Subject: Folding six-rotor survey drone

We fly mapping and inspection jobs for quarries, farms and building sites. Our crews need a folding hexacopter with a two-axis camera gimbal, in the 850 mm class (motor to opposite motor). We would take 200 a year.

One person must fold and unfold it without tools. Folded, with propellers and battery on, it stands on its own feet in a van locker 750 mm square and 500 mm high. Ready to fly it may weigh 5 kg.

It must use our 22.2 V, 10 Ah packs: 65 x 165 x 58 mm, 1.35 kg. We want 0.27 h of hover on four fifths of a charge, drawing about 650 W, and 19 N of full thrust from each rotor for gusts and climbs.

The usual camera is 59 x 41 x 25 mm and weighs 75 g. Some of the same size weigh 200 g. It must look straight down and at least 20 degrees above the horizon, and stay level while the aircraft rolls 35 degrees either way. All that hangs under the nose, gimbal included, may come to 10 N.

It works outdoors in dry weather, from 0 to 40 °C, in full sun and dust. It flies programmed lines by satellite position and sends telemetry and live video. Our pilots keep their own 2.4 GHz transmitters. Aerials have SMA threads. People must be able to make the motors safe before they come near.

Please aim for a works cost of 2,000 euros, without pack and camera. You have what a small drone maker usually has: printers, lathes, mills, a router, laser cutting and folding, thermoforming, a small moulding press and electronics assembly. Outside suppliers do castings, extrusions, composite tube, rubber, springs and finishing.

---

**What the aircraft must lift**

I start with a take-off mass of 4.2 kg, estimated from the usual masses of such parts. That is 41 N, or 6.9 N a rotor. Six rotors at 19 N give 114 N, 2.8 times the weight. The structural cases are 19 N at one rotor, and a 3 g landing at the 5 kg limit, which puts 5 x 9.81 x 3 / 2 = 74 N on each leg.

With an 850 mm diagonal the rotor centres lie about 422 mm apart at propeller height. A 17-inch propeller (432 mm) would strike its neighbour and a 16-inch one leaves 16 mm. I take 15 inches, 381 mm, which leaves 41 mm. The ideal power at 19 N is 19^1.5 / √(2 x 1.225 x 0.114) = 157 W. At 65% rotor efficiency and 6,500 rpm that needs 0.35 N m. Hover needs about 0.13 N m at 3,900 rpm. A bought 380 rpm/V outrunner gives 0.35 N m rated and 0.5 N m peak, so it drives the propeller directly. Its own two ball bearings carry the thrust.

The pack holds 222 Wh. Four fifths of that at 650 W lasts 0.27 h.

**Getting 1.2 m of rotors into the locker**

Arms that fold sideways would stay level with the hub, but the pivots are 125 mm apart and each arm is 302 mm from pivot to motor. It would cross its neighbours' pivots, so the arms would need several levels. Removable arms would need plugs handled before every flight. I fold the arms down like an umbrella.

The angle is 80 degrees. At 90 degrees the side arms' motors would land on the skids. At 80 they pass outside the skids. With the hub's underside at 315 mm all six housings would clear the floor by 7 mm, but the phase leads that loop out at their ends by only about 1 mm, and the foam on the skids gives a little. A lead that rubs on the shelf can wear through and stop a rotor in flight. So the underside stands at 320 mm, which leaves about 6 mm under the leads and 12 mm under the housings. With the blades turned across the arms, the tips lie 265 mm out and 188 mm to the side, so everything fits a circle of about 650 mm. The GPS mast folds forward, and the dome's crown is then the top, at 446 mm.

**A hinge that thrust closes**

Each arm swings in a milled 6061 fork on a 5 mm stainless pin. Thrust makes 19 x 0.302 = 5.7 N m about the pivot and presses the socket's flange against the fork's nose, about 17 mm above the pin. That is 340 N on aluminium, and the latch carries none of it. The latch only stops the arm from dropping. It is a 4 mm cross pin with a knob at each end, pushed by a 4 N spring on to a 6 degree flank, which takes up the play. The same pin drops behind the tail's other flank when the arm is folded. The pivot screws set a drag of 0.75 N m. Motor, controller, propeller and housing, about 0.22 kg at 302 mm, make 0.65 N m and the tube adds 0.03, so an unlatched arm should just stay where it is put. The margin is thin and the acetal bushes creep, so the drag must be measured again after a hot spell. If it has dropped, the pivot screws need spring washers.

The arm is a bought carbon tube, 20 x 1 mm. At the socket's mouth it sees 19 x 255 = 4,850 N mm on 270 mm³, or 18 MPa. A 2 mm pin in each clamp enters a notch in the tube and sets the motor square to the hinge.

**Hub**

A milled or cast hub would be one stiff piece, but heavy in machining or tooling at 200 a year. I use two routed plates, 3 and 1.5 mm, 32 mm apart, with the forks, six standoffs and slotted-in side panels between them. An arm makes 19 x 0.333 = 6.3 N m at its fork's screws, which becomes about 200 N in each plate. Across two screw holes in the thin plate's 28 mm tab that is 200 / (21.2 x 1.5) = 6 MPa.

Carbon laminate would be stiffer. Phenolic laminate costs less and insulates, which matters under an open power board, so the cost aim decides for phenolic. The dome is vacuum-formed ASA, because its tool is far cheaper than an injection mould. Its 4 mm holes round M3 screws let it grow in the sun: 80 mm x 95e-6 x 50 K = 0.4 mm, against 0.5 mm of room.

**Legs, pack and balance**

Two 16 x 1 mm carbon legs lean out 20 degrees to skids 338 mm apart. The landing case bends a leg at its block by 74 x 94 = 7,000 N mm, or 42 MPa on 166 mm³, without help from the tray that ties the legs together. Leg and skid meet in two equal halves of glass-filled nylon. At 800 halves a year one small mould serves, and it forms the crossing seats that would be slow to mill.

The pack lies on a routed tray against a stop. Its centre is 32.5 mm behind the middle: 1.35 x 32.5 = 44 kg mm, against 0.3 x 116 = 35 for the gimbal. The difference is about 2 mm at 4.2 kg.

**Camera**

A U-shaped yoke would support the camera at both sides, but needs a second bearing in line. The pitch motor's own bearings can carry it from one side, so the yoke is an L with one bend, laser-cut from 2.5 mm 5052. Each gimbal motor gives 0.04 N m, which holds 200 g as much as 20 mm off its axis. A 200 g camera moves the centre of mass about 7 mm from the roll axis. Slots in the yoke take back 6 mm.

The gimbal hangs on four rubber balls from two 10 mm carbon rails. Anti-drop pins pass through two of the balls. At 10 N each rail sees about 450 N mm on 58 mm³, or 8 MPa.

**Power and leads**

With all motors at their peak the aircraft takes 6 x 450 / 22.2 = 122 A, or about 124 A with the electronics. The keyed battery plug is rated 110 A lasting and 180 A peak, so this peak is for seconds. Each arm has a 40 A controller under its motor and an XT30 plug on the distribution board. That plug is rated 15 A lasting and 30 A peak, against 20 A at the motor's peak. The 12 V and signal plugs are of different families and can't be swapped. Arm leads run over the pivot through fork and tube, with a bow in the hub for the 14 mm that folding takes. The flight controller floats on soft balls at an estimated 37 Hz, below the 65 Hz of hover. GPS and compass stand 165 mm above the power board.

**Building and repairing it**

Hinges, arms, gimbal and legs are built on the bench. Leg blocks, hangers, standoffs and board go on the bottom plate, then arms, panels and top plate. Mast, gimbal, legs, tray, dome and propellers follow. A motor comes off with its plate by four screws, once its phase leads are parted. Changing an arm means lifting the top plate, which is the price of a closed hub.

**Check against the brief**

- 850 mm class: met, 2 x (125 + 300.5) = 851 mm.
- Folded size: met, about 650 mm across and 446 mm high, on its skids. The phase leads clear the floor by about 6 mm. Before release they must be seen to hang free with the aircraft's weight on the foam.
- Folding by hand: met. A latch takes 6.6 N, and lifting an arm (0.75 + 0.68) / 0.302 = 4.7 N at its motor. The mast collar takes 14 turns, which is slow.
- 5 kg: missed under full load. The parts as drawn come to about 4.8 kg, and a full 10 N under the nose makes that 4.8 - 0.3 + 1.0 = 5.5 kg. So 0.6 kg must come out before release, to reach the 4.2 kg that I started from, and the model doesn't have that yet. The milled forks, sockets and motor housings weigh only about 6 x 0.12 = 0.7 kg in all, so plates, tray, leg parts and screws must give much of it, and the full load then makes 4.2 - 0.3 + 1.0 = 4.9 kg. How much these parts can give has to be worked out, and it may raise the works cost. The aircraft must then be weighed.
- 0.27 h at 650 W: missed as drawn. At 4.8 kg power rises by (4.8/4.2)^1.5 to about 790 W, and hover falls to 0.22 h. Only at 4.2 kg does the pack last the 0.27 h. Its charge only just covers it even then, so that too must be tested.
- 19 N a rotor: to be tested. It uses all of the motor's rated torque.
- Customer's pack: fits, but its leads need the aircraft's QS8-S plug. Whether they have it, or may be given it, is still to be asked of the buyer.
- Camera to 200 g: met by the gimbal motors, with 1 to 2 mm of roll imbalance left to the motor. The rubber balls then carry nearly the 0.4 kg that they are made for, so all that hangs on them must be weighed, and firmer balls fitted if it is more.
- View: met in travel, 90 degrees down, 30 up and 45 of roll each way. There is no yaw axis, so the aircraft turns to aim. Looking down, a lens wider than about 74 degrees sees the fixed skids. Looking 20 degrees up, it sees the front propellers, which begin about 20 degrees above the horizon. So the picture stays open: the buyer must tell us his lens's angle and whether he can crop. If he can't, skids and gimbal must move.
- 10 N under the nose: met in the rails, missed at the gimbal's four rubber balls, which are made for 100 g each, or 3.9 N in all. A heavier load must be clamped straight to the rails.
- Dry outdoor use, 0 to 40 °C: to be tested. The motor bearings have only shields, so it isn't a rain machine.
- Position, telemetry, video, 2.4 GHz receiver and SMA aerials: fitted. The receiver must match the pilots' transmitters, whose make we don't know yet.
- Making safe: to be tested. Before anyone comes near, the pilot stops all six motors with a kill switch on the transmitter. I give it a receiver channel of its own. It is set up in the flight controller with each pilot's transmitter, and tried with the propellers off before the first flight. At the aircraft, a button then blocks all motor outputs and the battery plug cuts everything. The motors have no fuse and the pack no cut-off, since either would drop the aircraft.
- 2,000 euros: not costed, which must be done before release. Routed plates, the formed dome, bought tubes and motors, and a small mould for the leg joint serve it.

design.py (build123d, millimetres) builds the pieces and their assembly, and ends with product, the parts list, where each made piece names the folder of its shop programs. Its other words: bodies: what moves as one, the first standing still; joins: how the copies of a body hold; joints: a tree, each at 0 in the pose drawn; stops: copies that meet at the end of a range; springs: their two ends; cables: drawn only; order: each copy with the way it comes from, and how far; show: about six seconds of the product at work; carries: the load of its use; yearly: how many are made in a year; spec: the ratings, loads, sizes and flows of such a product; drives: what moves each axis; tools: tool points with their payload; balances: it walks, flies, swims or balances; tolerances: datums, sizes and fits that matter, by piece. Part 1 of 3:

FILE: design.py
"""Folding six-rotor survey drone, 850 mm class, with a two-axis camera gimbal. The nose points to -y."""
import math

from build123d import *


# ---------------------------------------------------------------- sizes
M3, M3_CLEAR, M2, M2_CLEAR = 3, 3.4, 2, 2.4
TAP_DEPTH, SHORT_TAP = 8, 6.5
LEAD_IN, EDGE, STUD_RELIEF = 0.4, 0.3, (2.2, 1.5)
KEY_D, KEY_L, KEY_PLAY, KEY_INSET = 2, 4, 0.05, 4  # ISO 2338 pins, set with retaining compound, clock the tubes in their clamps

# Hub
ARMS = 6
ARM_STEP = 360 / ARMS
HUB_Z, BOTTOM_T, HUB_GAP, SHEET_T = 320, 3, 32, 1.5  # high enough to keep the folded arms' phase leads off the floor
FLOOR_Z = HUB_Z + BOTTOM_T
ROOF_Z = FLOOR_Z + HUB_GAP
DECK_Z = ROOF_Z + SHEET_T
HUB_APOTHEM, BOTTOM_TAB_R, TOP_TAB_R, MAST_TAB_R = 93.5, 104, 112, 131
PANEL_R, PANEL_W, PANEL_PLAY = 89.5, 70, 0.3
TAB_W, TAB_PITCH, TAB_SLOT_W, TAB_RELIEF = 12, 36, 1.8, 2.2
PORT_D, PORT_OFFSET = 6.5, 18
POST_R, POST_H, POST_FLATS, POST_STUD, STANDOFF_D = 80, 12, 5.5, 7, 6
DOME_R, DOME_T, DOME_CENTRE, DOME_FLANGE_R, DOME_DRAFT, DOME_BLEND, DOME_HOLE = 73, 1.2, 4.5, 85, 3, 2, 4
WIRE_SLOT_R, WIRE_SLOT = 62, (24, 10)

# Folding hinge, from the pivot: x outward, z up
PIVOT_R, PIVOT_UP, RISE, FOLD = 125, 9, 4, 80  # folded, the arms are clear of the legs and the floor
PIVOT_Z = FLOOR_Z + PIVOT_UP
PIVOT_D, PIVOT_PLAY, PIVOT_TAKE_UP = 5, 0.04, 0.4
BUSH_D, BUSH_L, BUSH_FLANGE, BUSH_GRIP, BUSH_PLAY = 7, 3, (11, 1), 0.03, 0.06
FORK_W, FORK_GAP, FORK_BACK, FORK_BLOCK, FORK_NOSE_R, FORK_GAP_R = 28, 21, -47, -23, 10, 5.2
PIVOT_L = FORK_W - PIVOT_TAKE_UP
FORK_TOP, BRIDGE_Z = HUB_GAP - PIVOT_UP, 17
FORK_TOP_X, FORK_BOTTOM_X, FORK_SCREW_Y = (-38, -18, 2), (-38, -28), 8.5
FORK_POCKET_DEPTH, FORK_POCKET_AT, FORK_POCKET = 9, (-35, 6.8), (20, 13)
WINDOW_X, WINDOW_Z, WINDOW_R = -15, (9, 18), (4, 1.6)
CHANNEL_W, CHANNEL_END, CHANNEL_Z, UNDERCUT_Z = 11, -4, 9, -1.5  # cable way, and the lightening groove under the plunger
STOP_X = 8
LIP_X, LIP_Z = -2, 12.5  # two lips under the bridge stop the folded arm
LATCH_X, LATCH_Z, LATCH_D, LATCH_TRAVEL, LATCH_PLAY = -14, 4, 4, 5, 0.08
LATCH_WEDGE, LATCH_SPARE, FOLDED_PLAY = 6, 1.5, 0.1  # the open flank's taper, and the travel that is left for wear
LATCH_L, LATCH_STUD, KNOB_D, KNOB_L, KNOB_ROUND, KNOB_CHAMFER = FORK_W + 0.6, 5, 8, 9, 2.5, 1
PLUNGER_D, PLUNGER_PLAY, PLUNGER_EYE, PLUNGER_NOSE, PLUNGER_TAIL, PLUNGER_CUP = 8, 0.1, 3.96, 4, 26, (5, 16)
SPRING_D, SPRING_WIRE, SPRING_COILS, SPRING_FREE, SPRING_SEAT_X = 4.6, 0.5, 15, 29, -45.5  # 4 N at rest and 6.6 N drawn back
SPRING_L = LATCH_X - PLUNGER_TAIL + PLUNGER_CUP[1] - SPRING_SEAT_X
TAIL_R, TAIL_GAP, TAIL_BOSS_R, TAIL_BLEND = 16.5, 12, 8, 3.2
TAIL_W = FORK_GAP - 2 * BUSH_FLANGE[1] - BUSH_PLAY
OPEN_FLANK = LATCH_Z * math.cos(math.radians(LATCH_WEDGE)) - LATCH_X * math.sin(math.radians(LATCH_WEDGE)) - LATCH_D / 2  # from the pivot
FOLDED_FLANK = LATCH_Z + LATCH_D / 2 + FOLDED_PLAY
TUBE_UP, BARREL_D, BARREL_END, BORE_X, FLANGE_T, FLANGE_W, FLANGE_TOP = 9, 25, 47, 14, 4, 26, 22
KEEL_Z, LUG_W, LUG_X, LUG_Z, LUG_R, SLIT = -3.7, 12, (24, 42), -7.2, 3.5, 1.2
CABLE_BORE = 11

# Arm and motor housing, from the motor's axis on the tube's centre line
ARM_D, ARM_PLAY, TUBE_WALL, MOTOR_X = 20, 0.04, 1, 302
COLLAR_X, COLLAR_SEAT_X, DECK_X, DECK_END, DECK_W = -68, -42, -38, 28, 35
COLLAR_TOP, COLLAR_TOP_W, COLLAR_SCREW_X, COLLAR_SCREW_Z, COLLAR_SEAT_Y = 16, 20, (-63.5, -46.5), 12.3, 8
DECK_LOW, DECK_FLOOR, DECK_RIM, DECK_TOP, DECK_WALL = -9, -7.5, -4.5, 3.5, 2
PILLAR_X, PILLAR_Y, PILLAR_W = (-33, 23.5), 14, 6.5
BAY_X, BAY_OPEN = DECK_X + 4, DECK_W + 16
ARM_L = MOTOR_X + COLLAR_SEAT_X - BORE_X
MOTOR_PLATE_T = 2
MOTOR_Z = DECK_TOP + MOTOR_PLATE_T
MOTOR_D, MOTOR_H, SHAFT_D, STATOR_D, STATOR_H = 45, 24.5, 4, 40, 8
MOTOR_BOLTS, MOTOR_TURN, BEARING_Z = (19, 25), 45, (1.5, 13.5)  # 19 x 25 mm motor pattern
ESC_SIZE = (42, 20, 6.5)
ADAPTER_D, ADAPTER_H, ADAPTER_FLOOR, ADAPTER_GROOVE_Z, PILOT_H, PROP_BOLTS = 22, 14.5, 4, 9, 5.5, 12
ADAPTER_PILOT_DEPTH, ADAPTER_BORE, PILOT_D, PROP_BORE = 3.5, 6, SHAFT_D - 0.02, SHAFT_D
HUB_D, HUB_T, CAP_D, CAP_T, CAP_BORE, BLADE_EDGE = 20, 4, 19, 2, SHAFT_D + 0.1, 0.4
# Blade stations, 15 x 5.5 inch: radius, trailing y, leading y, trailing z, leading z, thickness
BLADE = [(6, -7.5, 7.5, -1.3, -1.3, 3.4), (14, -8.5, 8.5, -1.5, -0.3, 3.5), (24, -11.5, 10, -2.3, 3.3, 3.3), (38, -18, 12.5, -3.6, 7.8, 3),
         (55, -22, 14, -4, 9.5, 2.7), (75, -21, 13, -2.5, 8.5, 2.5), (100, -18.5, 11.5, -1, 6.2, 2.3), (130, -15, 9.5, 0, 4.5, 2),
         (160, -11.5, 7.5, 0.6, 3.4, 1.7), (180, -9, 5.5, 1.3, 3.2, 1.4), (190.5, -6, 3, 3.2, 4.3, 1.1)]
AEROFOIL = [(0.25, 0.5), (0.5, 0.88), (0.72, 1), (0.9, 0.65)]  # share of the chord, share of the crown
BLADE_ANGLE = (-79, 20, 35, 99, -21, 41)  # where each propeller stands, from +x
PARKED = 100  # for folding the blades are set across the arm, and so far aslant that neighbours pass each other

# Landing gear, from the skid's axis: z up the leg, y along the skid
SKID_X, SKID_D, SKID_L, SLEEVE_D, SLEEVE_L, SLEEVE_GRIP = 169, 12, 356, 32, 155, 1
SKID_WALL, LEG_PLAY, RUBBER_GRIP = 1.5, 0.1, 0.5
SKID_Z = SLEEVE_D / 2
LEG_D, LEG_LEAN, LEG_FOOT = 16, 20, 8.6
LEAN_COS, LEAN_SIN = math.cos(math.radians(LEG_LEAN)), math.sin(math.radians(LEG_LEAN))
LEG_TOP = (HUB_Z - SKID_Z) / LEAN_COS
LEG_TOP_X = SKID_X - LEG_TOP * LEAN_SIN
BLOCK_SIZE, BLOCK_T, BLOCK_BOSS_D, BLOCK_L, BLOCK_SEAT, BLOCK_BOLT_Z, BLOCK_BOLTS = (28, 38), 12, 22, 50, 7.8, -38, (18, 31)
LEG_L = round(LEG_TOP - BLOCK_SEAT - LEG_FOOT)
CROSS_SEAT, BLOCK_BORE = 9.8, LEG_D + LEG_PLAY
TEE_WALL, TEE_H, TEE_W, TEE_GAP, TEE_WEB, TEE_BOLT_Y, TEE_CROSS_Z = 1.8, 33, 34, 0.3, 2, 11.5, 24
TEE_EAR, TEE_EAR_SEAT, TEE_BOSS_R = (12, 27.5), 5.5, 4.3  # a bolt on each side of the leg holds the seam shut
TEE_SEAT, SKID_BOSS = (d / 2 + TEE_WALL + 0.1 for d in (LEG_D, SKID_D))
SKID_SEAT = SKID_BOSS - 0.5
PLUG_D, PLUG_T, PLUG_L, PLUG_HOLE = 17, 2, 10, 6.5
TRAY_Z, TRAY_T, TRAY_W, TRAY_Y, WING_W, WING_X, TRAY_BOLTS = 190, 3, 84, (-61, 108), 28, 92, (170, 14)
GUSSET_X, GUSSET_Y = 78, (-36, 70)  # against the battery's nodding
CLAMP_D, CLAMP_H, CLAMP_TAB, CLAMP_SEAT, CLAMP_LUG, CLAMP_SCREW_X = 22, 16, -26, -12, 19, 14.5
CLAMP_Z = (TRAY_Z - SKID_Z - CLAMP_SEAT * LEAN_SIN) / LEAN_COS + CLAMP_H / 2
BATTERY, BATTERY_FRONT, STRAP_Y, STRAP_W, STRAP_T = (65, 165, 58), -50, (-20, 90), 20, 1.2
FENCE, FENCE_BOLTS, FENCE_PAD, MAT = (40, 14, 6), 28, (40, 12, 2), (50, 30, 1)  # the pack's padded stop and its grip pads
BATTERY_Y, BATTERY_Z, FENCE_Y = BATTERY_FRONT + BATTERY[1] / 2, TRAY_Z + MAT[2], BATTERY_FRONT - FENCE_PAD[2] - FENCE[2] / 2

# Payload rails: 10 mm tubes. The gimbal's isolator lies on them
RAIL_D, RAIL_X, RAIL_Z, RAIL_Y = 10, 40, 290.5, (-111, 70)
HANGER_Y, HANGER_W, HANGER_T, HANGER_BOLTS, GROMMET_D = (-26, 55), 19, 6, 11, 13
HANGER_WINDOW, HANGER_WINDOW_Z, GROMMET_L = (11, 10), 14.5, HANGER_T + 3
RAIL_STOP = GROMMET_L / 2 + 3.3  # a cross bolt outside each hanger keeps the rail from creeping
RAIL_BOLT_Y = (HANGER_Y[0] - RAIL_STOP, HANGER_Y[1] + RAIL_STOP)
SADDLE_Y, SADDLE_W, SADDLE_T, SADDLE_BOLTS, SADDLE_GAP, SADDLE_TOP = (-104, -86), 24, 6, 17, 0.3, 7.5

# Gimbal
GIMBAL_Y, GIMBAL_Z, ROLL, PITCH_UP, PITCH_DOWN = -116, 235, 45, 30, 90
ROLL_X = -8  # the roll axis, on the aircraft's centre line, runs through the centre of mass of camera and pitch motor
DAMPER_GAP, DAMPER_D, DAMPER_NECK, DAMPER_LIP = 10, 14, 7, (10, 1.5)
DAMPER_BORE, DAMPER_WALL, SOFT_BORE, SOFT_WALL = 4, 2, 5.4, 0.6  # the flight controller floats on the thin balls at 37 Hz
DAMPER_H = DAMPER_GAP + 2 * (SHEET_T + DAMPER_LIP[1])
DROP_HEAD, DROP_SHANK, DROP_PLAY, DROP_CAP_T = (10.5, 1), 2.6, 2, 2  # anti-drop pins
UPPER_Z = RAIL_Z + RAIL_D / 2
LOWER_Z = UPPER_Z - DAMPER_GAP - SHEET_T
ISOLATOR_Y, ISOLATOR_DAMPERS, STACK, STACK_SPACER = GIMBAL_Y + 8, (34, 52), 30.5, 2  # 30.5 mm board pattern
STACK_Z = LOWER_Z + SHEET_T + STACK_SPACER
GM_D, GM_H, GM_BASE_BOLTS, GM_ROTOR_PCD, GM_CABLE_HOLE = 35, 14, (16, 19), 16, 7
CAMERA, CAMERA_X, LENS_D, LENS_AT = (59, 25, 41), -20, 21, (-6, 2)  # action camera, 59 x 41 mm
BEZEL, BEZEL_R, CAMERA_SEAM, SEAM = 3.5, 5, 4, 0.5  # the lens's square housing; the seams of the camera's face and the puck's lid
PAD, PAD_ROOM = (24, 30, 1.5), 1  # foam behind the camera, which the lens clamp squeezes by a third
CRADLE_WALL, CRADLE_END, CRADLE_H, CRADLE_BACK, LENS_CLAMP_T, LENS_BOLTS = 3, 8, 50, 2, 2, (19, 45.6)
CRADLE_X, CRADLE_REAR, LENS_TAP, SINK_D = CAMERA_X - CRADLE_WALL, CAMERA[1] / 2 + PAD_ROOM + CRADLE_BACK, 5, 6.8
CRADLE_MIDDLE, SENSOR, SHUTTER_X = (CRADLE_X + CRADLE_END) / 2, (16, 14, 3), 26
YOKE_T, YOKE_BEND, YOKE_W, YOKE_REACH, YOKE_END, YOKE_SLOT = 2.5, 3, 26, 31, 3, 27
YOKE_X = CRADLE_X - GM_H
BRACKET_T, BRACKET_W, BRACKET_BOLTS = 6, 28, 16
BRACKET_Y = GIMBAL_Y + YOKE_REACH + YOKE_T + GM_H

# Electronics
BOARD_D, BOARD_T, BOARD_BOLTS, SPACER_H = 94, 1.6, (66, 38), 4
BOARD_Z, VOLTS = FLOOR_Z + SPACER_H, 22.2
OUTLET_R, SIGNAL_R, INLET_X, INLET_Y = 41.5, 34.5, 7, 37
PH_H, XH_H, XH_STEP, XH_Y = 6, 7, 8.5, -30.5  # JST PH headers for the signals and JST XH for 12 V: neither takes the other's plug
XT30, XT30_PINS, XT30_BASE, XT30_NOSE, XT30_PLUG = (10.2, 5.2), 5, 4.5, 5.5, 9.5  # XT30U
XH_OUTLETS = {"gimbal": (-XH_STEP, XH_Y), "video": (0, XH_Y), "accessory": (XH_STEP, XH_Y)}
BOARD_PLUGS = {"signals": (0, 4), "power": (0, -39), **XH_OUTLETS}
QS8_Y, QS8, QS8_PINS, QS8_PIN_D, QS8_NOSE, QS8_GRIP, QS8_KEY = 67, (35, 17), 17, 8, 12, 16, 4  # QS8-S
QS8_BOLTS, QS8_FLANGE, QS8_DROP, QS8_RISE = 44, 3.5, 15, 6
SMA_D, SMA_L, SMA_NUT, SMA_GRIP = 6.35, 9.5, 1.6, 6.5  # SMA, 1/4-36
FC_SIZE, FC_DAMPERS = (50, 81.5, 15.5), (46, 98)
FC_Z = DECK_Z + DAMPER_GAP
RADIO_SIZE, RADIO_AT, RECEIVER_SIZE, RECEIVER_X, BUZZER_X = (26, 20, 8), (52, 40), (20, 40, 9), -48, 50
VIDEO_SIZE, VIDEO_FINS = (36, 36, 6), (7, 1.2, 7)  # on the 30.5 mm pattern; count, thickness and height of its fins

# GPS mast
MAST_R = PIVOT_R + (FORK_TOP_X[1] + FORK_TOP_X[2]) / 2
FOOT_T, FOOT_BOSS, FOOT_BOSS_D, FOOT_STUB, FOOT_STUB_D, FOOT_PLAY = 3, 7.5, 12, 15.5, 10, 0.1
MAST_PIN_Z, MAST_PIN_L, MAST_FOLD, FOOT_SLOT, TONGUE_PLAY = 10.5, 8, 90, 3.6, 0.06  # the mast's hinge, inside the collar
FERRULE_D, FERRULE_PLAY, FERRULE_SHOULDER, FERRULE_TOP, FERRULE_DEPTH = 6, 0.08, 7.5, 22.5, 12  # from the hinge pin
MAST_THREAD, MAST_PITCH, MAST_UNLOCK, MAST_OFF = 7, 0.75, 14, 24  # M7 x 0.75; the turns that lift the collar off the foot, and off its thread
TONGUE_EDGE = math.sqrt((FERRULE_D - FERRULE_PLAY) ** 2 - (FOOT_SLOT - TONGUE_PLAY) ** 2) / 2
SLOT_END_Z = MAST_PIN_Z - TONGUE_EDGE + math.sqrt(FOOT_SLOT ** 2 - (FOOT_SLOT - TONGUE_PLAY) ** 2) / 2  # the folded tongue lies in the slot's round end
MAST_COLLAR_D, MAST_COLLAR_L, MAST_COLLAR_DEPTH, MAST_COLLAR_NOSE = 13, 26, 8.5, (9, 10)
MAST_D, MAST_L, CUP_D, CUP_H, CUP_DEPTH, PUCK_D, PUCK_H = 4, 113.5, 20, 11, 8, 55, 17
MAST_SEAT, CUP_CONE, CUP_T = MAST_D + 0.1, (6, 11), 2
MAST_Z = DECK_Z + MAST_PIN_Z + FERRULE_TOP - FERRULE_DEPTH
CUP_Z = MAST_Z + MAST_L - CUP_DEPTH

BELOW = (Align.CENTER, Align.CENTER, Align.MAX)
ABOVE = (Align.CENTER, Align.CENTER, Align.MIN)


# ---------------------------------------------------------------- patterns
def turned(point, angle):
    c, s = math.cos(math.radians(angle)), math.sin(math.radians(angle))
    return (point[0] * c - point[1] * s, point[0] * s + point[1] * c)


def corners(w, h, x=0, y=0):
    return [(x + i * w / 2, y + j * h / 2) for i in (-1, 1) for j in (-1, 1)]


def cross(a, b, angle=0):
    return [turned(p, angle) for p in ((a / 2, 0), (0, b / 2), (-a / 2, 0), (0, -b / 2))]


def at_each_arm(points, angle=0):
    return [turned(p, angle + k * ARM_STEP) for k in range(ARMS) for p in points]


def fork_holes(places):
    return [(x, side * FORK_SCREW_Y) for x in places for side in (-1, 1)]


def from_hub(points):
    return [(PIVOT_R + x, y) for x, y in points]


TOP_SCREWS = at_each_arm(from_hub(fork_holes(FORK_TOP_X[:2])))
MAST_SCREWS = from_hub(fork_holes(FORK_TOP_X[1:]))
BOTTOM_SCREWS = at_each_arm(from_hub(fork_holes(FORK_BOTTOM_X)))
POSTS = at_each_arm([(POST_R, 0)], ARM_STEP / 2)
LEG_SCREWS = [p for side in (1, -1) for p in corners(*BLOCK_BOLTS, side * LEG_TOP_X)]
HANGERS = [(side * RAIL_X, y) for side in (-1, 1) for y in HANGER_Y]
HANGER_SCREWS = [(x + side * HANGER_BOLTS / 2, y) for x, y in HANGERS for side in (-1, 1)]
SADDLES = [(side * RAIL_X, y) for side in (-1, 1) for y in SADDLE_Y]
SADDLE_SCREWS = [(x + side * SADDLE_BOLTS / 2, y) for x, y in SADDLES for side in (-1, 1)]
BOARD_SCREWS = corners(*BOARD_BOLTS)
QS8_SCREWS = [(side * QS8_BOLTS / 2, QS8_Y) for side in (-1, 1)]
VIDEO_SCREWS = corners(STACK, STACK)
FENCE_SCREWS = [(side * FENCE_BOLTS / 2, FENCE_Y) for side in (-1, 1)]
PILLARS = [(x, side * PILLAR_Y) for x in PILLAR_X for side in (-1, 1)]
MOTOR_SCREWS = cross(*MOTOR_BOLTS, MOTOR_TURN)
PROP_SCREWS = [(side * PROP_BOLTS / 2, 0) for side in (-1, 1)]
ADAPTER_SCREWS = [(y, x) for x, y in PROP_SCREWS]
GM_BASE_SCREWS = cross(*GM_BASE_BOLTS, 45)
GM_ROTOR_SCREWS = cross(GM_ROTOR_PCD, GM_ROTOR_PCD, 45)
GIMBAL_DAMPERS = corners(*ISOLATOR_DAMPERS, 0, ISOLATOR_Y)
DROP_PINS = [GIMBAL_DAMPERS[0], GIMBAL_DAMPERS[3]]
STACK_SCREWS = corners(STACK, STACK, 0, ISOLATOR_Y)
BRACKET_SCREWS = [(side * BRACKET_BOLTS / 2, BRACKET_Y + BRACKET_T / 2) for side in (-1, 1)]
LENS_SCREWS = corners(*LENS_BOLTS, CRADLE_MIDDLE)
TEE_BOLTS = [(side * TEE_BOLT_Y, 0) for side in (-1, 1)]
TEE_EARS = [(side * TEE_EAR[0], TEE_EAR[1]) for side in (-1, 1)]


def half_section(points):
    """The half section (radius, z) of a turned piece."""
    with BuildSketch(Plane.XZ) as section_:
        Polygon(*points, align=None)
    return section_.sketch


def stud_outline(base, length, way=1):
    """An M3 stud with its relief and tip chamfer, as (radius, z), from its shoulder to the axis."""
    neck, width = STUD_RELIEF[0] / 2, STUD_RELIEF[1]
    return [(r, base + way * z) for r, z in ((neck, 0), (neck, width), (M3 / 2, width), (M3 / 2, length - LEAD_IN), (neck, length), (0, length))]


def near(shapes, *points):
    """The vertices or edges that lie nearest to the given points."""
    return [shapes.sort_by_distance(p)[0] for p in points]


def on_flank(distance, normal, radius):
    """Where a line, at that distance from the origin along the normal's angle, crosses a circle."""
    return turned((radius, 0), normal + math.degrees(math.acos(distance / radius)))


def mouth(d):
    """The lead-in of a hole that goes down from z = 0."""
    return Cone(d / 2, d / 2 + EDGE, EDGE, align=BELOW, mode=Mode.SUBTRACT)


def tube(d, length, wall=TUBE_WALL):
    with BuildPart() as part:
        with BuildSketch():
            Circle(d / 2)
            Circle(d / 2 - wall, mode=Mode.SUBTRACT)
        extrude(amount=length)
    return part.part


# ---------------------------------------------------------------- hub
def hub_outline(tab_r, mast_tab_r):
    """A hexagon with a tab over each fork, and the slots for the side panels."""
    with BuildSketch() as outline:
        RegularPolygon(HUB_APOTHEM, ARMS, major_radius=False)
        with PolarLocations(0, ARMS):
            with Locations((tab_r, 0)):
                Rectangle(FORK_W, FORK_W, align=(Align.MIN, Align.CENTER), mode=Mode.SUBTRACT)
            Rectangle(tab_r, FORK_W, align=(Align.MIN, Align.CENTER))
        Rectangle(mast_tab_r, FORK_W, align=(Align.MIN, Align.CENTER))
        fillet(outline.vertices(), 2.5)
        with PolarLocations(PANEL_R + SHEET_T / 2, ARMS, ARM_STEP / 2):
            with GridLocations(0, TAB_PITCH, 1, 2):
                SlotCenterToCenter(TAB_W, TAB_SLOT_W, rotation=90, mode=Mode.SUBTRACT)
    return outline.sketch


def make_bottom_plate():
    with BuildPart() as plate:
        extrude(hub_outline(BOTTOM_TAB_R, BOTTOM_TAB_R), BOTTOM_T)
        with BuildSketch():
            with Locations(*BOTTOM_SCREWS, *POSTS, *LEG_SCREWS, *HANGER_SCREWS, *BOARD_SCREWS, *QS8_SCREWS, *VIDEO_SCREWS):
                Circle(M3_CLEAR / 2)
            with Locations((0, QS8_Y)):
                RectangleRounded(QS8[0] + 0.4, QS8[1] + 0.4, 2.2)  # QS8 panel socket
            with Locations((0, -WIRE_SLOT_R)):
                SlotOverall(*WIRE_SLOT)
        extrude(amount=BOTTOM_T, mode=Mode.SUBTRACT)
    return plate.part


def make_top_plate():
    with BuildPart() as plate:
        extrude(hub_outline(TOP_TAB_R, MAST_TAB_R), SHEET_T)
        with BuildSketch():
            with Locations(*TOP_SCREWS, *MAST_SCREWS[2:], *POSTS):
                Circle(M3_CLEAR / 2)
            with Locations(*corners(*FC_DAMPERS)):
                Circle(DAMPER_NECK / 2)
            with GridLocations(0, 2 * WIRE_SLOT_R, 1, 2):
                SlotOverall(*WIRE_SLOT)
            Circle(30)  # access opening
        extrude(amount=SHEET_T, mode=Mode.SUBTRACT)
    return plate.part


def make_side_panel(port=False):
    height = HUB_GAP - PANEL_PLAY
    with BuildPart() as panel:
        with BuildSketch():
            Rectangle(PANEL_W, height)
            with GridLocations(TAB_PITCH, 0, 2, 1):
                Rectangle(TAB_W, HUB_GAP + 2 * SHEET_T)
                with GridLocations(TAB_W + TAB_RELIEF, height, 2, 2):
                    Circle(TAB_RELIEF / 2, mode=Mode.SUBTRACT)
            if port:
                with Locations((PORT_OFFSET, 0)):
                    Circle(PORT_D / 2, mode=Mode.SUBTRACT)  # SMA bulkhead, 1/4-36
        extrude(amount=SHEET_T)
    return panel.part


def make_port_panel():
    return make_side_panel(port=True)


def make_standoff():
    with BuildPart() as standoff:
        Cylinder(STANDOFF_D / 2, HUB_GAP, align=ABOVE)
        chamfer(standoff.edges().filter_by(GeomType.CIRCLE), EDGE)
        with Locations((0, 0, 0), (0, 0, HUB_GAP - TAP_DEPTH)):
            Cylinder(M3 / 2, TAP_DEPTH, align=ABOVE, mode=Mode.SUBTRACT)
    return standoff.part


def make_dome_post():
    with BuildPart() as post:
        with BuildSketch():
            RegularPolygon(POST_FLATS / 2, 6, major_radius=False)
        extrude(amount=POST_H)
        revolve(half_section([(0, 0), *stud_outline(0, POST_STUD, -1)]), Axis.Z)
        with Locations((0, 0, POST_H)):
            Hole(M3 / 2, SHORT_TAP)
    return post.part


def dome_outline(grow, flange_r):
    """Half the dome's section, filled: its inside for grow 0, its outside for the wall."""
    radius = DOME_R - DOME_T + grow
    side = turned((radius, 0), DOME_DRAFT)
    start = (side[0], DOME_CENTRE + side[1])
    foot = (start[0] + (start[1] - grow) * math.tan(math.radians(DOME_DRAFT)), grow)
    with BuildSketch(Plane.XZ) as outline:
        with BuildLine():
            RadiusArc((0, DOME_CENTRE + radius), start, radius)
            Polyline(start, foot, (flange_r, grow), (flange_r, -5), (0, -5), (0, DOME_CENTRE + radius))
        make_face()
        fillet(near(outline.vertices(), foot), DOME_BLEND + DOME_T - grow)
    return outline.sketch


def make_dome():
    with BuildPart() as dome:
        revolve(dome_outline(DOME_T, DOME_FLANGE_R), Axis.Z)
        revolve(dome_outline(0, DOME_FLANGE_R + 1), Axis.Z, mode=Mode.SUBTRACT)
        with Locations(*POSTS):
            Cylinder(DOME_HOLE / 2, 4 * DOME_T, mode=Mode.SUBTRACT)  # wide, so that the dome can grow in the sun
    return dome.part


def make_controller_plate():
    with BuildPart() as plate:
        with BuildSketch():
            RectangleRounded(FC_DAMPERS[0] + 15, FC_DAMPERS[1] + 15, 7.5)
            with Locations(*corners(*FC_DAMPERS)):
                Circle(DAMPER_NECK / 2, mode=Mode.SUBTRACT)
            with GridLocations(0, FC_DAMPERS[1] + 15, 1, 2):
                RectangleRounded(26, 26, 5, mode=Mode.SUBTRACT)
            RectangleRounded(26, 44, 5, mode=Mode.SUBTRACT)
        extrude(amount=SHEET_T)
    return plate.part


def make_distribution_board():
    with BuildPart() as board:
        Cylinder(BOARD_D / 2, BOARD_T, align=ABOVE)
        with Locations(*BOARD_SCREWS):
            Hole(1.6)
        with Locations((0, INLET_Y)), GridLocations(2 * INLET_X, 0, 2, 1):
            Hole(2.2)  # 10 AWG leads
        with PolarLocations(OUTLET_R, ARMS), GridLocations(0, XT30_PINS, 1, 2):
            Hole(0.9)  # XT30 outlets
    return board.part


# ---------------------------------------------------------------- folding hinge
def fork_side():
    """The nose stops the open arm."""
    corner = turned((STOP_X, -STOP_X), RISE)
    slope = math.tan(math.radians(RISE))
    with BuildSketch() as side:
        Polygon((FORK_BACK, -PIVOT_UP), (corner[0] - (PIVOT_UP + corner[1]) / slope, -PIVOT_UP), corner,
                (corner[0] - (FORK_TOP - corner[1]) * slope, FORK_TOP), (FORK_BACK, FORK_TOP), align=None)
        fillet(near(side.vertices(), corner), FORK_NOSE_R)
    return side.sketch


def fork_pockets():
    """The latch slot, a window over it and a lightening pocket, the same on both sides. The window's front is the face of the fold stop."""
    lean = math.radians(90 + LATCH_WEDGE - FOLD)
    front = [((OPEN_FLANK - z * math.sin(lean)) / math.cos(lean), z) for z in WINDOW_Z]
    back = [(WINDOW_X, z) for z in reversed(WINDOW_Z)]
    with BuildSketch() as pockets:
        Polygon(*front, *back, align=None)
        fillet(near(pockets.vertices(), *back), WINDOW_R[0])
        fillet(near(pockets.vertices(), *front), WINDOW_R[1])
        with Locations((LATCH_X + (LATCH_SPARE - LATCH_TRAVEL) / 2, LATCH_Z)):
            SlotOverall(LATCH_TRAVEL + LATCH_SPARE + LATCH_D, LATCH_D + LATCH_PLAY)
        with Locations(FORK_POCKET_AT):
            RectangleRounded(*FORK_POCKET, 3)
    return pockets.sketch


def fork_gap():
    with BuildSketch(Plane.XY.offset(LIP_Z)) as gap:
        with Locations((FORK_BLOCK, 0)):
            RectangleRounded(50, FORK_GAP, FORK_GAP_R, align=(Align.MIN, Align.CENTER))
    return gap.sketch


def fork_vault():
    """The room for the tail behind the two lips, and for the leads between them."""
    with BuildSketch(Plane.XY.offset(BRIDGE_Z)) as vault:
        with Locations((FORK_BLOCK, 0)):
            RectangleRounded(LIP_X - FORK_BLOCK, FORK_GAP, FORK_GAP_R, align=(Align.MIN, Align.CENTER))
            Rectangle(50, CHANNEL_W - 0.4, align=(Align.MIN, Align.CENTER))
    return vault.sketch


def fork_channel(z):
    with BuildSketch(Plane.XY.offset(z)) as channel:
        with Locations((CHANNEL_END, 0)):
            SlotOverall(60, CHANNEL_W, align=(Align.MAX, Align.CENTER))
    return channel.sketch


def make_fork():
    with BuildPart() as fork:
        extrude(Plane.XZ * fork_side(), FORK_W / 2, both=True)
        extrude(fork_gap(), -HUB_GAP, mode=Mode.SUBTRACT)
        extrude(fork_vault(), LIP_Z - BRIDGE_Z, mode=Mode.SUBTRACT)
        extrude(fork_channel(CHANNEL_Z), HUB_GAP, mode=Mode.SUBTRACT)
        extrude(fork_channel(UNDERCUT_Z), -HUB_GAP, mode=Mode.SUBTRACT)
        for side in (-1, 1):
            extrude(Plane.XZ.offset(side * FORK_W / 2) * fork_pockets(), FORK_POCKET_DEPTH, dir=(0, side, 0), mode=Mode.SUBTRACT)
        with Locations(Plane.XZ):
            Hole(PIVOT_D / 2)
        with Locations(Plane.XZ.offset(FORK_W / 2), Plane.ZX.offset(FORK_W / 2)):
            mouth(PIVOT_D)
        with Locations(Plane.YZ.offset(SPRING_SEAT_X)), Locations((0, LATCH_Z)):
            Cylinder(PLUNGER_D / 2, FORK_BLOCK - SPRING_SEAT_X + 3, align=ABOVE, mode=Mode.SUBTRACT)
        with Locations(*[(x, y, FORK_TOP) for x, y in fork_holes(FORK_TOP_X)]):
            Hole(M3 / 2, SHORT_TAP + 0.5)
        with Locations(*[(x, y, -PIVOT_UP) for x, y in fork_holes(FORK_BOTTOM_X)]):
            Cylinder(M3 / 2, SHORT_TAP, align=ABOVE, mode=Mode.SUBTRACT)
    return fork.part


def tail_side():
    """The socket's tail, with one lobe. Open, the latch pin wedges on the lobe's upper flank; folded, that flank lies on the
    fork's lips and the pin drops behind the other. Between the two the pin rides on an arc about the pivot, and is not lifted."""
    open_tip, open_root = (on_flank(OPEN_FLANK, 90 + LATCH_WEDGE - RISE, r) for r in (TAIL_R, TAIL_BOSS_R))
    folded_tip, folded_root = (on_flank(FOLDED_FLANK, 90 + FOLD - RISE, r) for r in (TAIL_R, TAIL_BOSS_R))
    heel, crown, root = (0, -TAIL_BOSS_R), (0, TAIL_BOSS_R), STOP_X + FLANGE_T / 2
    with BuildSketch() as tail:
        with BuildLine():
            RadiusArc(folded_tip, open_tip, TAIL_R)
            Line(open_tip, open_root)
            RadiusArc(open_root, crown, TAIL_BOSS_R)
            Polyline(crown, (STOP_X, TAIL_BOSS_R), (STOP_X, FLANGE_TOP - 4), (root, FLANGE_TOP - 4), (root, KEEL_Z), (STOP_X, KEEL_Z), heel)
            RadiusArc(heel, folded_root, TAIL_BOSS_R)
            Line(folded_root, folded_tip)
        make_face()
        fillet(near(tail.vertices(), (STOP_X, TAIL_BOSS_R), open_root, folded_root), TAIL_BLEND)
    return tail.sketch


def barrel_section():
    with BuildSketch() as barrel:
        with Locations((0, TUBE_UP)):
            Circle(BARREL_D / 2)
            Rectangle(LUG_W, TUBE_UP - LUG_Z + LUG_R, align=(Align.CENTER, Align.MAX))
        fillet(near(barrel.vertices(), (-LUG_W / 2, KEEL_Z), (LUG_W / 2, KEEL_Z)), 4.2)
    return barrel.sketch


def lug_reliefs():
    """What is cut from the rib under the barrel to leave two clamp lugs."""
    with BuildSketch() as reliefs:
        with Locations((STOP_X, KEEL_Z)):
            Rectangle(LUG_X[1] - STOP_X, 20, align=(Align.MIN, Align.MAX))
        with Locations(*[(x, LUG_Z) for x in LUG_X]):
            Rectangle(2 * LUG_R, 30, mode=Mode.SUBTRACT)
        fillet([v for v in reliefs.vertices().group_by(Axis.Y)[-1] if v.X > BORE_X], 3.2)
    return reliefs.sketch


def flange_section():
    with BuildSketch() as flange:
        with Locations((0, KEEL_Z)):
            Rectangle(FLANGE_W, FLANGE_TOP - KEEL_Z, align=(Align.CENTER, Align.MIN))
        fillet(flange.vertices().group_by(Axis.Y)[-1], 5)
    return flange.sketch


def make_socket():
    front = STOP_X + FLANGE_T
    with BuildPart() as socket:
        extrude(Plane.YZ.offset(front) * barrel_section(), BARREL_END - front, dir=(1, 0, 0))
        extrude(Plane.YZ.offset(STOP_X) * flange_section(), FLANGE_T, dir=(1, 0, 0))
        for side in (-1, 1):
            extrude(Plane.XZ.offset(side * TAIL_GAP / 2) * tail_side(), (TAIL_W - TAIL_GAP) / 2, dir=(0, -side, 0))
        extrude(Plane.XZ * lug_reliefs(), BARREL_D, both=True, mode=Mode.SUBTRACT)
        with Locations(Plane.YZ.offset(BARREL_END)), Locations((0, TUBE_UP)):
            Hole(ARM_D / 2, BARREL_END - BORE_X)
            Hole(CABLE_BORE / 2, BARREL_END - STOP_X)
            Cone(ARM_D / 2, ARM_D / 2 + LEAD_IN, LEAD_IN, align=BELOW, mode=Mode.SUBTRACT)
        with Locations((BARREL_END / 2, 0, TUBE_UP)):
            Box(BARREL_END, SLIT, 30, align=BELOW, mode=Mode.SUBTRACT)
        with Locations(Plane.XZ):
            Hole(BUSH_D / 2)
            with Locations(*[(x, LUG_Z) for x in LUG_X]):
                Hole(M3 / 2)
                Cylinder(M3_CLEAR / 2, LUG_W, align=ABOVE, mode=Mode.SUBTRACT)
            with Locations((BORE_X + KEY_INSET, TUBE_UP)):
                Cylinder(KEY_D / 2, BARREL_D, align=ABOVE, mode=Mode.SUBTRACT)
        with Locations(Plane.XZ.offset(TAIL_W / 2), Plane.ZX.offset(TAIL_W / 2)):
            mouth(BUSH_D)
    return socket.part


def make_pivot_pin():
    with BuildPart() as pin:
        Cylinder((PIVOT_D - PIVOT_PLAY) / 2, PIVOT_L)
        chamfer(pin.edges().filter_by(GeomType.CIRCLE), EDGE)
        with Locations((0, 0, -PIVOT_L / 2), (0, 0, PIVOT_L / 2 - SHORT_TAP)):
            Cylinder(M3 / 2, SHORT_TAP, align=ABOVE, mode=Mode.SUBTRACT)
    return pin.part


def make_latch_pin():
    r, end = LATCH_D / 2, LATCH_L / 2
    with BuildPart() as pin:
        revolve(half_section([*stud_outline(-end, LATCH_STUD, -1)[::-1], (r - EDGE, -end), (r, EDGE - end),
                              (r, end - EDGE), (r - EDGE, end), *stud_outline(end, LATCH_STUD)]), Axis.Z)
    return pin.part


def make_latch_knob():
    with BuildPart() as knob:
        Cylinder(KNOB_D / 2, KNOB_L, align=ABOVE)
        fillet(knob.edges().sort_by(Axis.Z)[-1], KNOB_ROUND)
        chamfer(knob.edges().sort_by(Axis.Z)[0], KNOB_CHAMFER)
        Cylinder(M3 / 2, LATCH_STUD + 1, align=ABOVE, mode=Mode.SUBTRACT)
    return knob.part


def make_plunger():
    with BuildPart() as plunger:
        with Locations((0, 0, -PLUNGER_TAIL)):
            Cylinder((PLUNGER_D - PLUNGER_PLAY) / 2, PLUNGER_TAIL + PLUNGER_NOSE, align=ABOVE)
        chamfer(plunger.edges().filter_by(GeomType.CIRCLE), EDGE)
        with Locations((0, 0, -PLUNGER_TAIL)):
            Cylinder(PLUNGER_CUP[0] / 2, PLUNGER_CUP[1], align=ABOVE, mode=Mode.SUBTRACT)
        with Locations(Plane.XZ):
            Hole(PLUNGER_EYE / 2)
    return plunger.part


def make_latch_spring():
    with BuildPart() as spring:
        Cylinder(SPRING_D / 2, SPRING_L, align=ABOVE)
        Hole(SPRING_D / 2 - SPRING_WIRE)
    return spring.part


# ---------------------------------------------------------------- arm and rotor
def make_arm_tube():
    """A notch in each end, both on one line, sets the motor square to its hinge."""
    blank = tube(ARM_D - ARM_PLAY, ARM_L)
    with BuildPart() as arm:
        add(blank)
        with BuildSketch(Plane.XZ):
            with Locations((0, 0), (0, ARM_L)):
                SlotCenterToCenter(2 * KEY_INSET + 1, KEY_D + KEY_PLAY, rotation=90)
                RegularPolygon(KEY_D / 2 + 2 * EDGE, 4)
        extrude(amount=ARM_D, mode=Mode.SUBTRACT)
    return arm.part


def collar_section():
    shoulder = (COLLAR_TOP_W / 2, COLLAR_TOP)
    touch = turned((BARREL_D / 2, 0), math.degrees(math.atan2(shoulder[1], shoulder[0]) - math.acos(BARREL_D / 2 / math.hypot(*shoulder))))
    with BuildSketch() as collar:
        Circle(BARREL_D / 2)
        Polygon(touch, shoulder, (-shoulder[0], shoulder[1]), (-touch[0], touch[1]), align=None)
    return collar.sketch


def deck_outline():
    with BuildSketch() as deck:
        with Locations((DECK_X, 0)):
            Rectangle(DECK_END - DECK_X, DECK_W, align=(Align.MIN, Align.CENTER))
        fillet(deck.vertices().group_by(Axis.X)[-1], 4)
    return deck.sketch


def deck_bay(width):
    """The room for the speed controller: a channel that opens at the tip and widens between the pillars."""
    back, front = PILLAR_X[0] + PILLAR_W / 2, PILLAR_X[1] - PILLAR_W / 2
    with BuildSketch() as bay:
        with Locations((BAY_X, 0)):
            RectangleRounded(90, 2 * PILLAR_Y - PILLAR_W, 3.2, align=(Align.MIN, Align.CENTER))
        with Locations((back, 0)):
            RectangleRounded(front - back, width, 3.2, align=(Align.MIN, Align.CENTER))
    return bay.sketch


def cooling_slots():
    with BuildSketch(Plane.XY.offset(DECK_FLOOR)) as slots:
        with GridLocations(0, 11, 1, 2):
            SlotOverall(30, 7)
    return slots.sketch


def collar_window():
    with BuildSketch(Plane.XY.offset(COLLAR_TOP)) as window:
        with Locations((sum(COLLAR_SCREW_X) / 2, 0)):
            RectangleRounded(9, 10, 3.2)
    return window.sketch


def make_motor_housing():
    with BuildPart() as housing:
        extrude(Plane.YZ.offset(COLLAR_X) * collar_section(), DECK_X - COLLAR_X, dir=(1, 0, 0))
        extrude(Plane.XY.offset(DECK_LOW) * deck_outline(), DECK_TOP - DECK_LOW)
        extrude(Plane.XY.offset(DECK_FLOOR) * deck_bay(DECK_W - 2 * DECK_WALL), DECK_TOP - DECK_FLOOR, mode=Mode.SUBTRACT)
        extrude(Plane.XY.offset(DECK_RIM) * deck_bay(BAY_OPEN), DECK_TOP - DECK_RIM, mode=Mode.SUBTRACT)
        extrude(cooling_slots(), DECK_LOW - DECK_FLOOR, mode=Mode.SUBTRACT)
        with Locations(Plane.YZ.offset(COLLAR_X)):
            Cylinder(ARM_D / 2, COLLAR_SEAT_X - COLLAR_X, align=ABOVE, mode=Mode.SUBTRACT)
            Cylinder(CABLE_BORE / 2, BAY_X + 2 - COLLAR_X, align=ABOVE, mode=Mode.SUBTRACT)
            Cone(ARM_D / 2 + LEAD_IN, ARM_D / 2, LEAD_IN, align=ABOVE, mode=Mode.SUBTRACT)
        extrude(collar_window(), -COLLAR_TOP, mode=Mode.SUBTRACT)
        with Locations(((COLLAR_X + DECK_X) / 2, 0, 0)):
            Box(DECK_X - COLLAR_X, SLIT, COLLAR_TOP, align=ABOVE, mode=Mode.SUBTRACT)
        with Locations(Plane.XZ), Locations(*[(x, COLLAR_SCREW_Z) for x in COLLAR_SCREW_X]):
            Hole(M3 / 2)
            Cylinder(M3_CLEAR / 2, BARREL_D, align=ABOVE, mode=Mode.SUBTRACT)
            with Locations((0, 0, COLLAR_SEAT_Y)):
                Cylinder(3, BARREL_D, align=ABOVE, mode=Mode.SUBTRACT)
        with Locations(Plane.XZ), Locations((COLLAR_SEAT_X - KEY_INSET, 0)):
            Cylinder(KEY_D / 2, BARREL_D, align=ABOVE, mode=Mode.SUBTRACT)
        with Locations(*[(x, y, DECK_TOP) for x, y in PILLARS]):
            Hole(M3 / 2, TAP_DEPTH)
    return housing.part


def make_motor_plate():
    with BuildPart() as plate:
        with BuildSketch():
            with Locations((DECK_X + 0.5, 0)):
                RectangleRounded(DECK_END - DECK_X - 0.5, DECK_W + 1, 4, align=(Align.MIN, Align.CENTER))
            with Locations(*PILLARS, *MOTOR_SCREWS):
                Circle(M3_CLEAR / 2, mode=Mode.SUBTRACT)
            Circle(5, mode=Mode.SUBTRACT)
        extrude(amount=MOTOR_PLATE_T)
    return plate.part


def make_adapter():
    r, pilot = ADAPTER_D / 2, PILOT_D / 2
    with BuildPart() as adapter:
        revolve(half_section([(0, 0), (r - 0.5, 0), (r, 0.5), (r, ADAPTER_GROOVE_Z), (r - 0.5, ADAPTER_GROOVE_Z), (r - 0.5, ADAPTER_GROOVE_Z + 1),
                              (r, ADAPTER_GROOVE_Z + 1), (r, ADAPTER_H - 0.5), (r - 0.5, ADAPTER_H), (pilot, ADAPTER_H),
                              (pilot, ADAPTER_H + PILOT_H - LEAD_IN), (pilot - LEAD_IN, ADAPTER_H + PILOT_H), (0, ADAPTER_H + PILOT_H)]), Axis.Z)
        Cylinder(SHAFT_D / 2, ADAPTER_PILOT_DEPTH, align=ABOVE, mode=Mode.SUBTRACT)
        with Locations(*[(x, y, ADAPTER_H) for x, y in ADAPTER_SCREWS]):
            CounterBoreHole(M3_CLEAR / 2, ADAPTER_BORE / 2, ADAPTER_H - ADAPTER_FLOOR)
        with Locations(*[(x, y, ADAPTER_H) for x, y in PROP_SCREWS]):
            Hole(M3 / 2, TAP_DEPTH)
    return adapter.part


def make_prop_cap():
    with BuildPart() as cap:
        Cylinder(CAP_D / 2, CAP_T, align=ABOVE)
        chamfer(cap.edges().sort_by(Axis.Z)[-1], 0.5)
        Hole(CAP_BORE / 2)
        with Locations(*PROP_SCREWS):
            Hole(M3_CLEAR / 2)
    return cap.part


def aerofoil(radius, back, front, low, high, thick):
    """A flat-bottomed section."""
    half = BLADE_EDGE / 2
    crown = [(back + s * (front - back), low + s * (high - low) + half + h * (thick - BLADE_EDGE)) for s, h in AEROFOIL]
    with BuildSketch(Plane.YZ.offset(radius)) as foil:
        with BuildLine():
            Spline((back, low + half), *crown, (front, high + half))
            Polyline((front, high + half), (front, high - half), (back, low - half), (back, low + half))
        make_face()
    return foil.sketch


def make_blade():
    with BuildPart() as blade:
        loft([aerofoil(*row) for row in BLADE])
    return blade.part


def make_propeller_ccw():
    blade = make_blade()
    with BuildPart() as propeller:
        with BuildSketch(Plane.XY.offset(-HUB_T / 2)):
            Circle(HUB_D / 2)
        extrude(amount=HUB_T)
        with PolarLocations(0, 2):
            add(blade)
        Hole(PROP_BORE / 2)  # 4 mm bore and two M3 at 12 mm, the usual propeller seat
        with Locations(*PROP_SCREWS):
            Hole(M3_CLEAR / 2)
    return propeller.part


def make_propeller_cw():
    other_hand = make_propeller_ccw()
    with BuildPart() as propeller:
        mirror(other_hand, Plane.XZ)
    return propeller.part


# ---------------------------------------------------------------- landing gear and tray
def make_leg_block():
    with BuildPart() as block:
        with BuildSketch(Plane.XY.offset(-BLOCK_T)):
            RectangleRounded(*BLOCK_SIZE, 4)
        extrude(amount=2 * BLOCK_T)
        with BuildSketch():
            Circle(BLOCK_BOSS_D / 2)
            Rectangle(BLOCK_BOSS_D + 1, 2 * CROSS_SEAT, mode=Mode.INTERSECT)
        extrude(amount=-BLOCK_L)
        split(bisect_by=Plane((0, 0, 0), z_dir=(LEAN_SIN, 0, LEAN_COS)), keep=Keep.BOTTOM)
        with Locations((0, 0, -BLOCK_L)):
            Cylinder(BLOCK_BORE / 2, BLOCK_L - BLOCK_SEAT, align=ABOVE, mode=Mode.SUBTRACT)
            Cone(BLOCK_BORE / 2 + LEAD_IN, BLOCK_BORE / 2, LEAD_IN, align=ABOVE, mode=Mode.SUBTRACT)
        with Locations(Plane.XZ), Locations((0, BLOCK_BOLT_Z)):
            Hole(M3_CLEAR / 2)
        with Locations(Rot(0, LEG_LEAN, 0)), Locations(*corners(*BLOCK_BOLTS)):
            Hole(M3 / 2, SHORT_TAP)
    return block.part


def make_leg_tube():
    blank = tube(LEG_D, LEG_L)
    with BuildPart() as leg:
        add(blank)
        with Locations(Plane.YZ), Locations((0, TEE_CROSS_Z - LEG_FOOT)):
            Hole(M3_CLEAR / 2)
        with Locations(Plane.XZ), Locations((0, LEG_TOP + BLOCK_BOLT_Z - LEG_FOOT)):
            Hole(M3_CLEAR / 2)
        with Locations(Plane.XZ), Locations((0, CLAMP_Z - LEG_FOOT)):
            Hole((KEY_D + KEY_PLAY) / 2)
    return leg.part


def make_skid_tube():
    blank = tube(SKID_D, SKID_L, SKID_WALL)
    with BuildPart() as skid:
        add(blank)
        with Locations(Plane.YZ), Locations(*[(0, SKID_L / 2 + y) for y, _ in TEE_BOLTS]):
            Hole(M3_CLEAR / 2)
    return skid.part


def tee_outside():
    """A tee half before its tube seats and holes. It parts from the mould along x."""
    with BuildPart() as body:
        with Locations((0, 0, SKID_D / 2 - 2)):
            Cylinder(LEG_D / 2 + TEE_WALL, TEE_H, align=ABOVE)
        with Locations(Plane.XZ):
            Cylinder(SKID_D / 2 + TEE_WALL, TEE_W + 2)
        with BuildSketch(Plane.YZ):
            Polygon((-TEE_W / 2, SKID_D / 2), (TEE_W / 2, SKID_D / 2), (TEE_EAR[0] + 2, TEE_EAR[1]), (0, TEE_H), (-TEE_EAR[0] - 2, TEE_EAR[1]), align=None)
        extrude(amount=TEE_WEB)
        for bolts, seat in ((TEE_BOLTS, SKID_BOSS), (TEE_EARS, TEE_EAR_SEAT), ([(0, TEE_CROSS_Z)], TEE_SEAT)):
            with BuildSketch(Plane.YZ):
                with Locations(*bolts):
                    Circle(TEE_BOSS_R)
            extrude(amount=seat, taper=1)
        with Locations(Plane.YZ.offset(SKID_SEAT)), Locations(*TEE_BOLTS):
            Cylinder(3.3, TEE_WALL, align=ABOVE, mode=Mode.SUBTRACT)
        with BuildSketch(Plane.YZ.offset(TEE_GAP)):
            with Locations((0, TEE_H)):
                Rectangle(TEE_W, 2 * TEE_H, align=(Align.CENTER, Align.MAX))
        extrude(amount=LEG_D, taper=3, mode=Mode.INTERSECT)
    return body.part


def tee_seats():
    with BuildPart() as seats:
        with Locations((0, 0, LEG_FOOT)):
            Cylinder(LEG_D / 2, TEE_H, align=ABOVE)
        with Locations(Plane.XZ):
            Cylinder(SKID_D / 2, 2 * TEE_W)
    return seats.part


def make_tee_half():
    outside, seats = tee_outside(), tee_seats()
    with BuildPart() as half:
        add(outside)
        add(seats, mode=Mode.SUBTRACT)
        with Locations(Plane.YZ), Locations(*TEE_BOLTS, *TEE_EARS, (0, TEE_CROSS_Z)):
            Hole(M3_CLEAR / 2)
    return half.part


def make_sleeve():
    with BuildPart() as sleeve:
        Cylinder(SLEEVE_D / 2, SLEEVE_L, align=ABOVE)
        Hole((SKID_D - SLEEVE_GRIP) / 2)
    return sleeve.part

def make_end_plug():
    stem = (SKID_D + RUBBER_GRIP) / 2 - SKID_WALL
    with BuildPart() as plug:
        revolve(half_section([(0, -PLUG_L), (stem - 0.8, -PLUG_L), (stem, 1.5 - PLUG_L), (stem, 0), (PLUG_D / 2, 0), (PLUG_D / 2 - 0.5, PLUG_T),
                              (PLUG_HOLE / 2, PLUG_T), (PLUG_HOLE / 2 - 0.5, 2 - PLUG_L), (0, 2 - PLUG_L)]), Axis.Z)
    return plug.part


def clamp_seat():
    """The level face of the leg clamp on which the tray hangs."""
    return Plane((CLAMP_SEAT, 0, -CLAMP_H / 2), x_dir=(LEAN_COS, 0, -LEAN_SIN), z_dir=(LEAN_SIN, 0, LEAN_COS))


CLAMP_BOLT_X = TRAY_BOLTS[0] / 2 - (SKID_X - (CLAMP_Z - CLAMP_H / 2) * LEAN_SIN + CLAMP_SEAT * LEAN_COS)


def clamp_outline():
    with BuildSketch() as outline:
        Circle(CLAMP_D / 2)
        Rectangle(-CLAMP_TAB, CLAMP_D, align=(Align.MAX, Align.CENTER))
        Rectangle(CLAMP_LUG, LUG_W, align=(Align.MIN, Align.CENTER))
        fillet(near(outline.vertices(), (9, LUG_W / 2), (9, -LUG_W / 2), (CLAMP_TAB, CLAMP_D / 2), (CLAMP_TAB, -CLAMP_D / 2)), 3.2)
    return outline.sketch


def make_leg_clamp():
    with BuildPart() as clamp:
        extrude(clamp_outline(), CLAMP_H / 2, both=True)
        Hole(LEG_D / 2)
        with Locations((0, 0, CLAMP_H / 2)):
            Cone(LEG_D / 2, LEG_D / 2 + LEAD_IN, LEAD_IN, align=BELOW, mode=Mode.SUBTRACT)
        Box(CLAMP_LUG, SLIT, CLAMP_H, align=(Align.MIN, Align.CENTER, Align.CENTER), mode=Mode.SUBTRACT)
        split(bisect_by=clamp_seat(), keep=Keep.TOP)
        with Locations(Plane.XZ), Locations((CLAMP_SCREW_X, 0)):
            Hole(M3 / 2)
            Cylinder(M3_CLEAR / 2, LUG_W, align=ABOVE, mode=Mode.SUBTRACT)
        with Locations(Plane.XZ):
            Cylinder(KEY_D / 2, CLAMP_D, align=ABOVE, mode=Mode.SUBTRACT)
        with Locations(clamp_seat()), Locations(*[(CLAMP_BOLT_X, side * TRAY_BOLTS[1] / 2) for side in (-1, 1)]):
            Cylinder(M3 / 2, SHORT_TAP, align=ABOVE, mode=Mode.SUBTRACT)
    return clamp.part


def make_tray():
    with BuildPart() as tray:
        with BuildSketch() as outline:
            with Locations((0, sum(TRAY_Y) / 2)):
                Rectangle(TRAY_W, TRAY_Y[1] - TRAY_Y[0])
            Rectangle(2 * WING_X, WING_W)
            gusset = [(TRAY_W / 2, GUSSET_Y[0]), (GUSSET_X, -WING_W / 2), (GUSSET_X, WING_W / 2), (TRAY_W / 2, GUSSET_Y[1])]
            Polygon(*gusset, *[(-x, y) for x, y in reversed(gusset)], align=None)
            fillet(outline.vertices(), 3)
            with Locations(*corners(*TRAY_BOLTS), *FENCE_SCREWS):
                Circle(M3_CLEAR / 2, mode=Mode.SUBTRACT)
            with Locations(*[(side * (BATTERY[0] + STRAP_T) / 2, y) for side in (-1, 1) for y in STRAP_Y]):
                SlotCenterToCenter(STRAP_W, 3.5, rotation=90, mode=Mode.SUBTRACT)
            with Locations((0, 50)), GridLocations(18, 0, 3, 1):
                SlotOverall(44, 10, rotation=90, mode=Mode.SUBTRACT)
        extrude(amount=TRAY_T)
    return tray.part


def make_battery_stop():
    with BuildPart() as stop:
        with BuildSketch() as outline:
            Rectangle(*FENCE[:2], align=(Align.CENTER, Align.MIN))
            fillet(outline.vertices().group_by(Axis.Y)[-1], 4)
            with Locations((0, FENCE[1] / 2)):
                SlotOverall(20, 7, mode=Mode.SUBTRACT)
        extrude(amount=FENCE[2] / 2, both=True)
        with Locations(Plane.ZX), GridLocations(0, FENCE_BOLTS, 1, 2):
            Cylinder(M3 / 2, SHORT_TAP, align=ABOVE, mode=Mode.SUBTRACT)
    return stop.part


# ---------------------------------------------------------------- rails and gimbal
def make_rail():
    blank = tube(RAIL_D, RAIL_Y[1] - RAIL_Y[0])
    with BuildPart() as rail:
        add(blank)
        with Locations(Plane.YZ), Locations(*[(0, y - RAIL_Y[0]) for y in RAIL_BOLT_Y]):
            Hole(M3_CLEAR / 2)
    return rail.part


def make_hanger():
    with BuildPart() as hanger:
        with BuildSketch():
            Circle(HANGER_W / 2)
            Rectangle(HANGER_W, HUB_Z - RAIL_Z, align=(Align.CENTER, Align.MIN))
            Circle(GROMMET_D / 2, mode=Mode.SUBTRACT)
            with Locations((0, HANGER_WINDOW_Z)):
                RectangleRounded(*HANGER_WINDOW, 3, mode=Mode.SUBTRACT)
        extrude(amount=HANGER_T / 2, both=True)
        with Locations(Plane.XZ.offset(RAIL_Z - HUB_Z)), GridLocations(HANGER_BOLTS, 0, 2, 1):
            Cylinder(M3 / 2, SHORT_TAP, align=ABOVE, mode=Mode.SUBTRACT)
    return hanger.part


def make_saddle():
    foot = SADDLE_GAP - RAIL_D / 2
    with BuildPart() as saddle:
        with BuildSketch() as outline:
            with Locations((0, foot)):
                Rectangle(SADDLE_W, SADDLE_TOP - foot, align=(Align.CENTER, Align.MIN))
            fillet(outline.vertices().group_by(Axis.Y)[-1], 4)
            Circle(RAIL_D / 2, mode=Mode.SUBTRACT)
            Rectangle(RAIL_D, RAIL_D, align=(Align.CENTER, Align.MAX), mode=Mode.SUBTRACT)
        extrude(amount=SADDLE_T / 2, both=True)
        with Locations(Plane.XZ.offset(-foot)), GridLocations(SADDLE_BOLTS, 0, 2, 1):
            Hole(M3 / 2, SHORT_TAP)
    return saddle.part


def make_upper_plate():
    with BuildPart() as plate:
        with BuildSketch() as outline:
            with Locations((0, ISOLATOR_Y)):
                Rectangle(ISOLATOR_DAMPERS[0] + 14, ISOLATOR_DAMPERS[1] + 14)
            with Locations((0, sum(SADDLE_Y) / 2)):
                Rectangle(2 * RAIL_X + SADDLE_W + 2, SADDLE_Y[1] - SADDLE_Y[0] + 10)
            fillet(outline.vertices(), 2.5)
            with Locations(*GIMBAL_DAMPERS):
                Circle(DAMPER_NECK / 2, mode=Mode.SUBTRACT)
            with Locations(*SADDLE_SCREWS):
                Circle(M3_CLEAR / 2, mode=Mode.SUBTRACT)
            with Locations((0, ISOLATOR_Y)):
                SlotOverall(44, 20, rotation=90, mode=Mode.SUBTRACT)
        extrude(amount=SHEET_T)
    return plate.part


def make_lower_plate():
    front, back = ISOLATOR_Y - ISOLATOR_DAMPERS[1] / 2 - 7, BRACKET_Y + BRACKET_T + 2
    with BuildPart() as plate:
        with BuildSketch():
            with Locations((0, (front + back) / 2)):
                RectangleRounded(ISOLATOR_DAMPERS[0] + 14, back - front, 6)
            with Locations(*GIMBAL_DAMPERS):
                Circle(DAMPER_NECK / 2, mode=Mode.SUBTRACT)
            with Locations(*STACK_SCREWS, *BRACKET_SCREWS):
                Circle(M3_CLEAR / 2, mode=Mode.SUBTRACT)
            with Locations((0, ISOLATOR_Y + ISOLATOR_DAMPERS[1] / 2)):
                SlotOverall(16, 10, mode=Mode.SUBTRACT)
        extrude(amount=SHEET_T)
    return plate.part


def make_roll_bracket():
    height = LOWER_Z - GIMBAL_Z
    with BuildPart() as bracket:
        with BuildSketch():
            Circle(BRACKET_W / 2)
            Rectangle(BRACKET_W, height, align=(Align.CENTER, Align.MIN))
            Circle(GM_CABLE_HOLE / 2, mode=Mode.SUBTRACT)
            with Locations(*GM_BASE_SCREWS):
                Circle(M3_CLEAR / 2, mode=Mode.SUBTRACT)
            with Locations((0, height / 2 + 1)):
                RectangleRounded(18, 20, 4, mode=Mode.SUBTRACT)
        extrude(amount=BRACKET_T)
        with Locations(Plane.XZ.offset(-height)), Locations(*[(x, BRACKET_T / 2) for x, _ in BRACKET_SCREWS]):
            Cylinder(M3 / 2, TAP_DEPTH, align=ABOVE, mode=Mode.SUBTRACT)
    return bracket.part
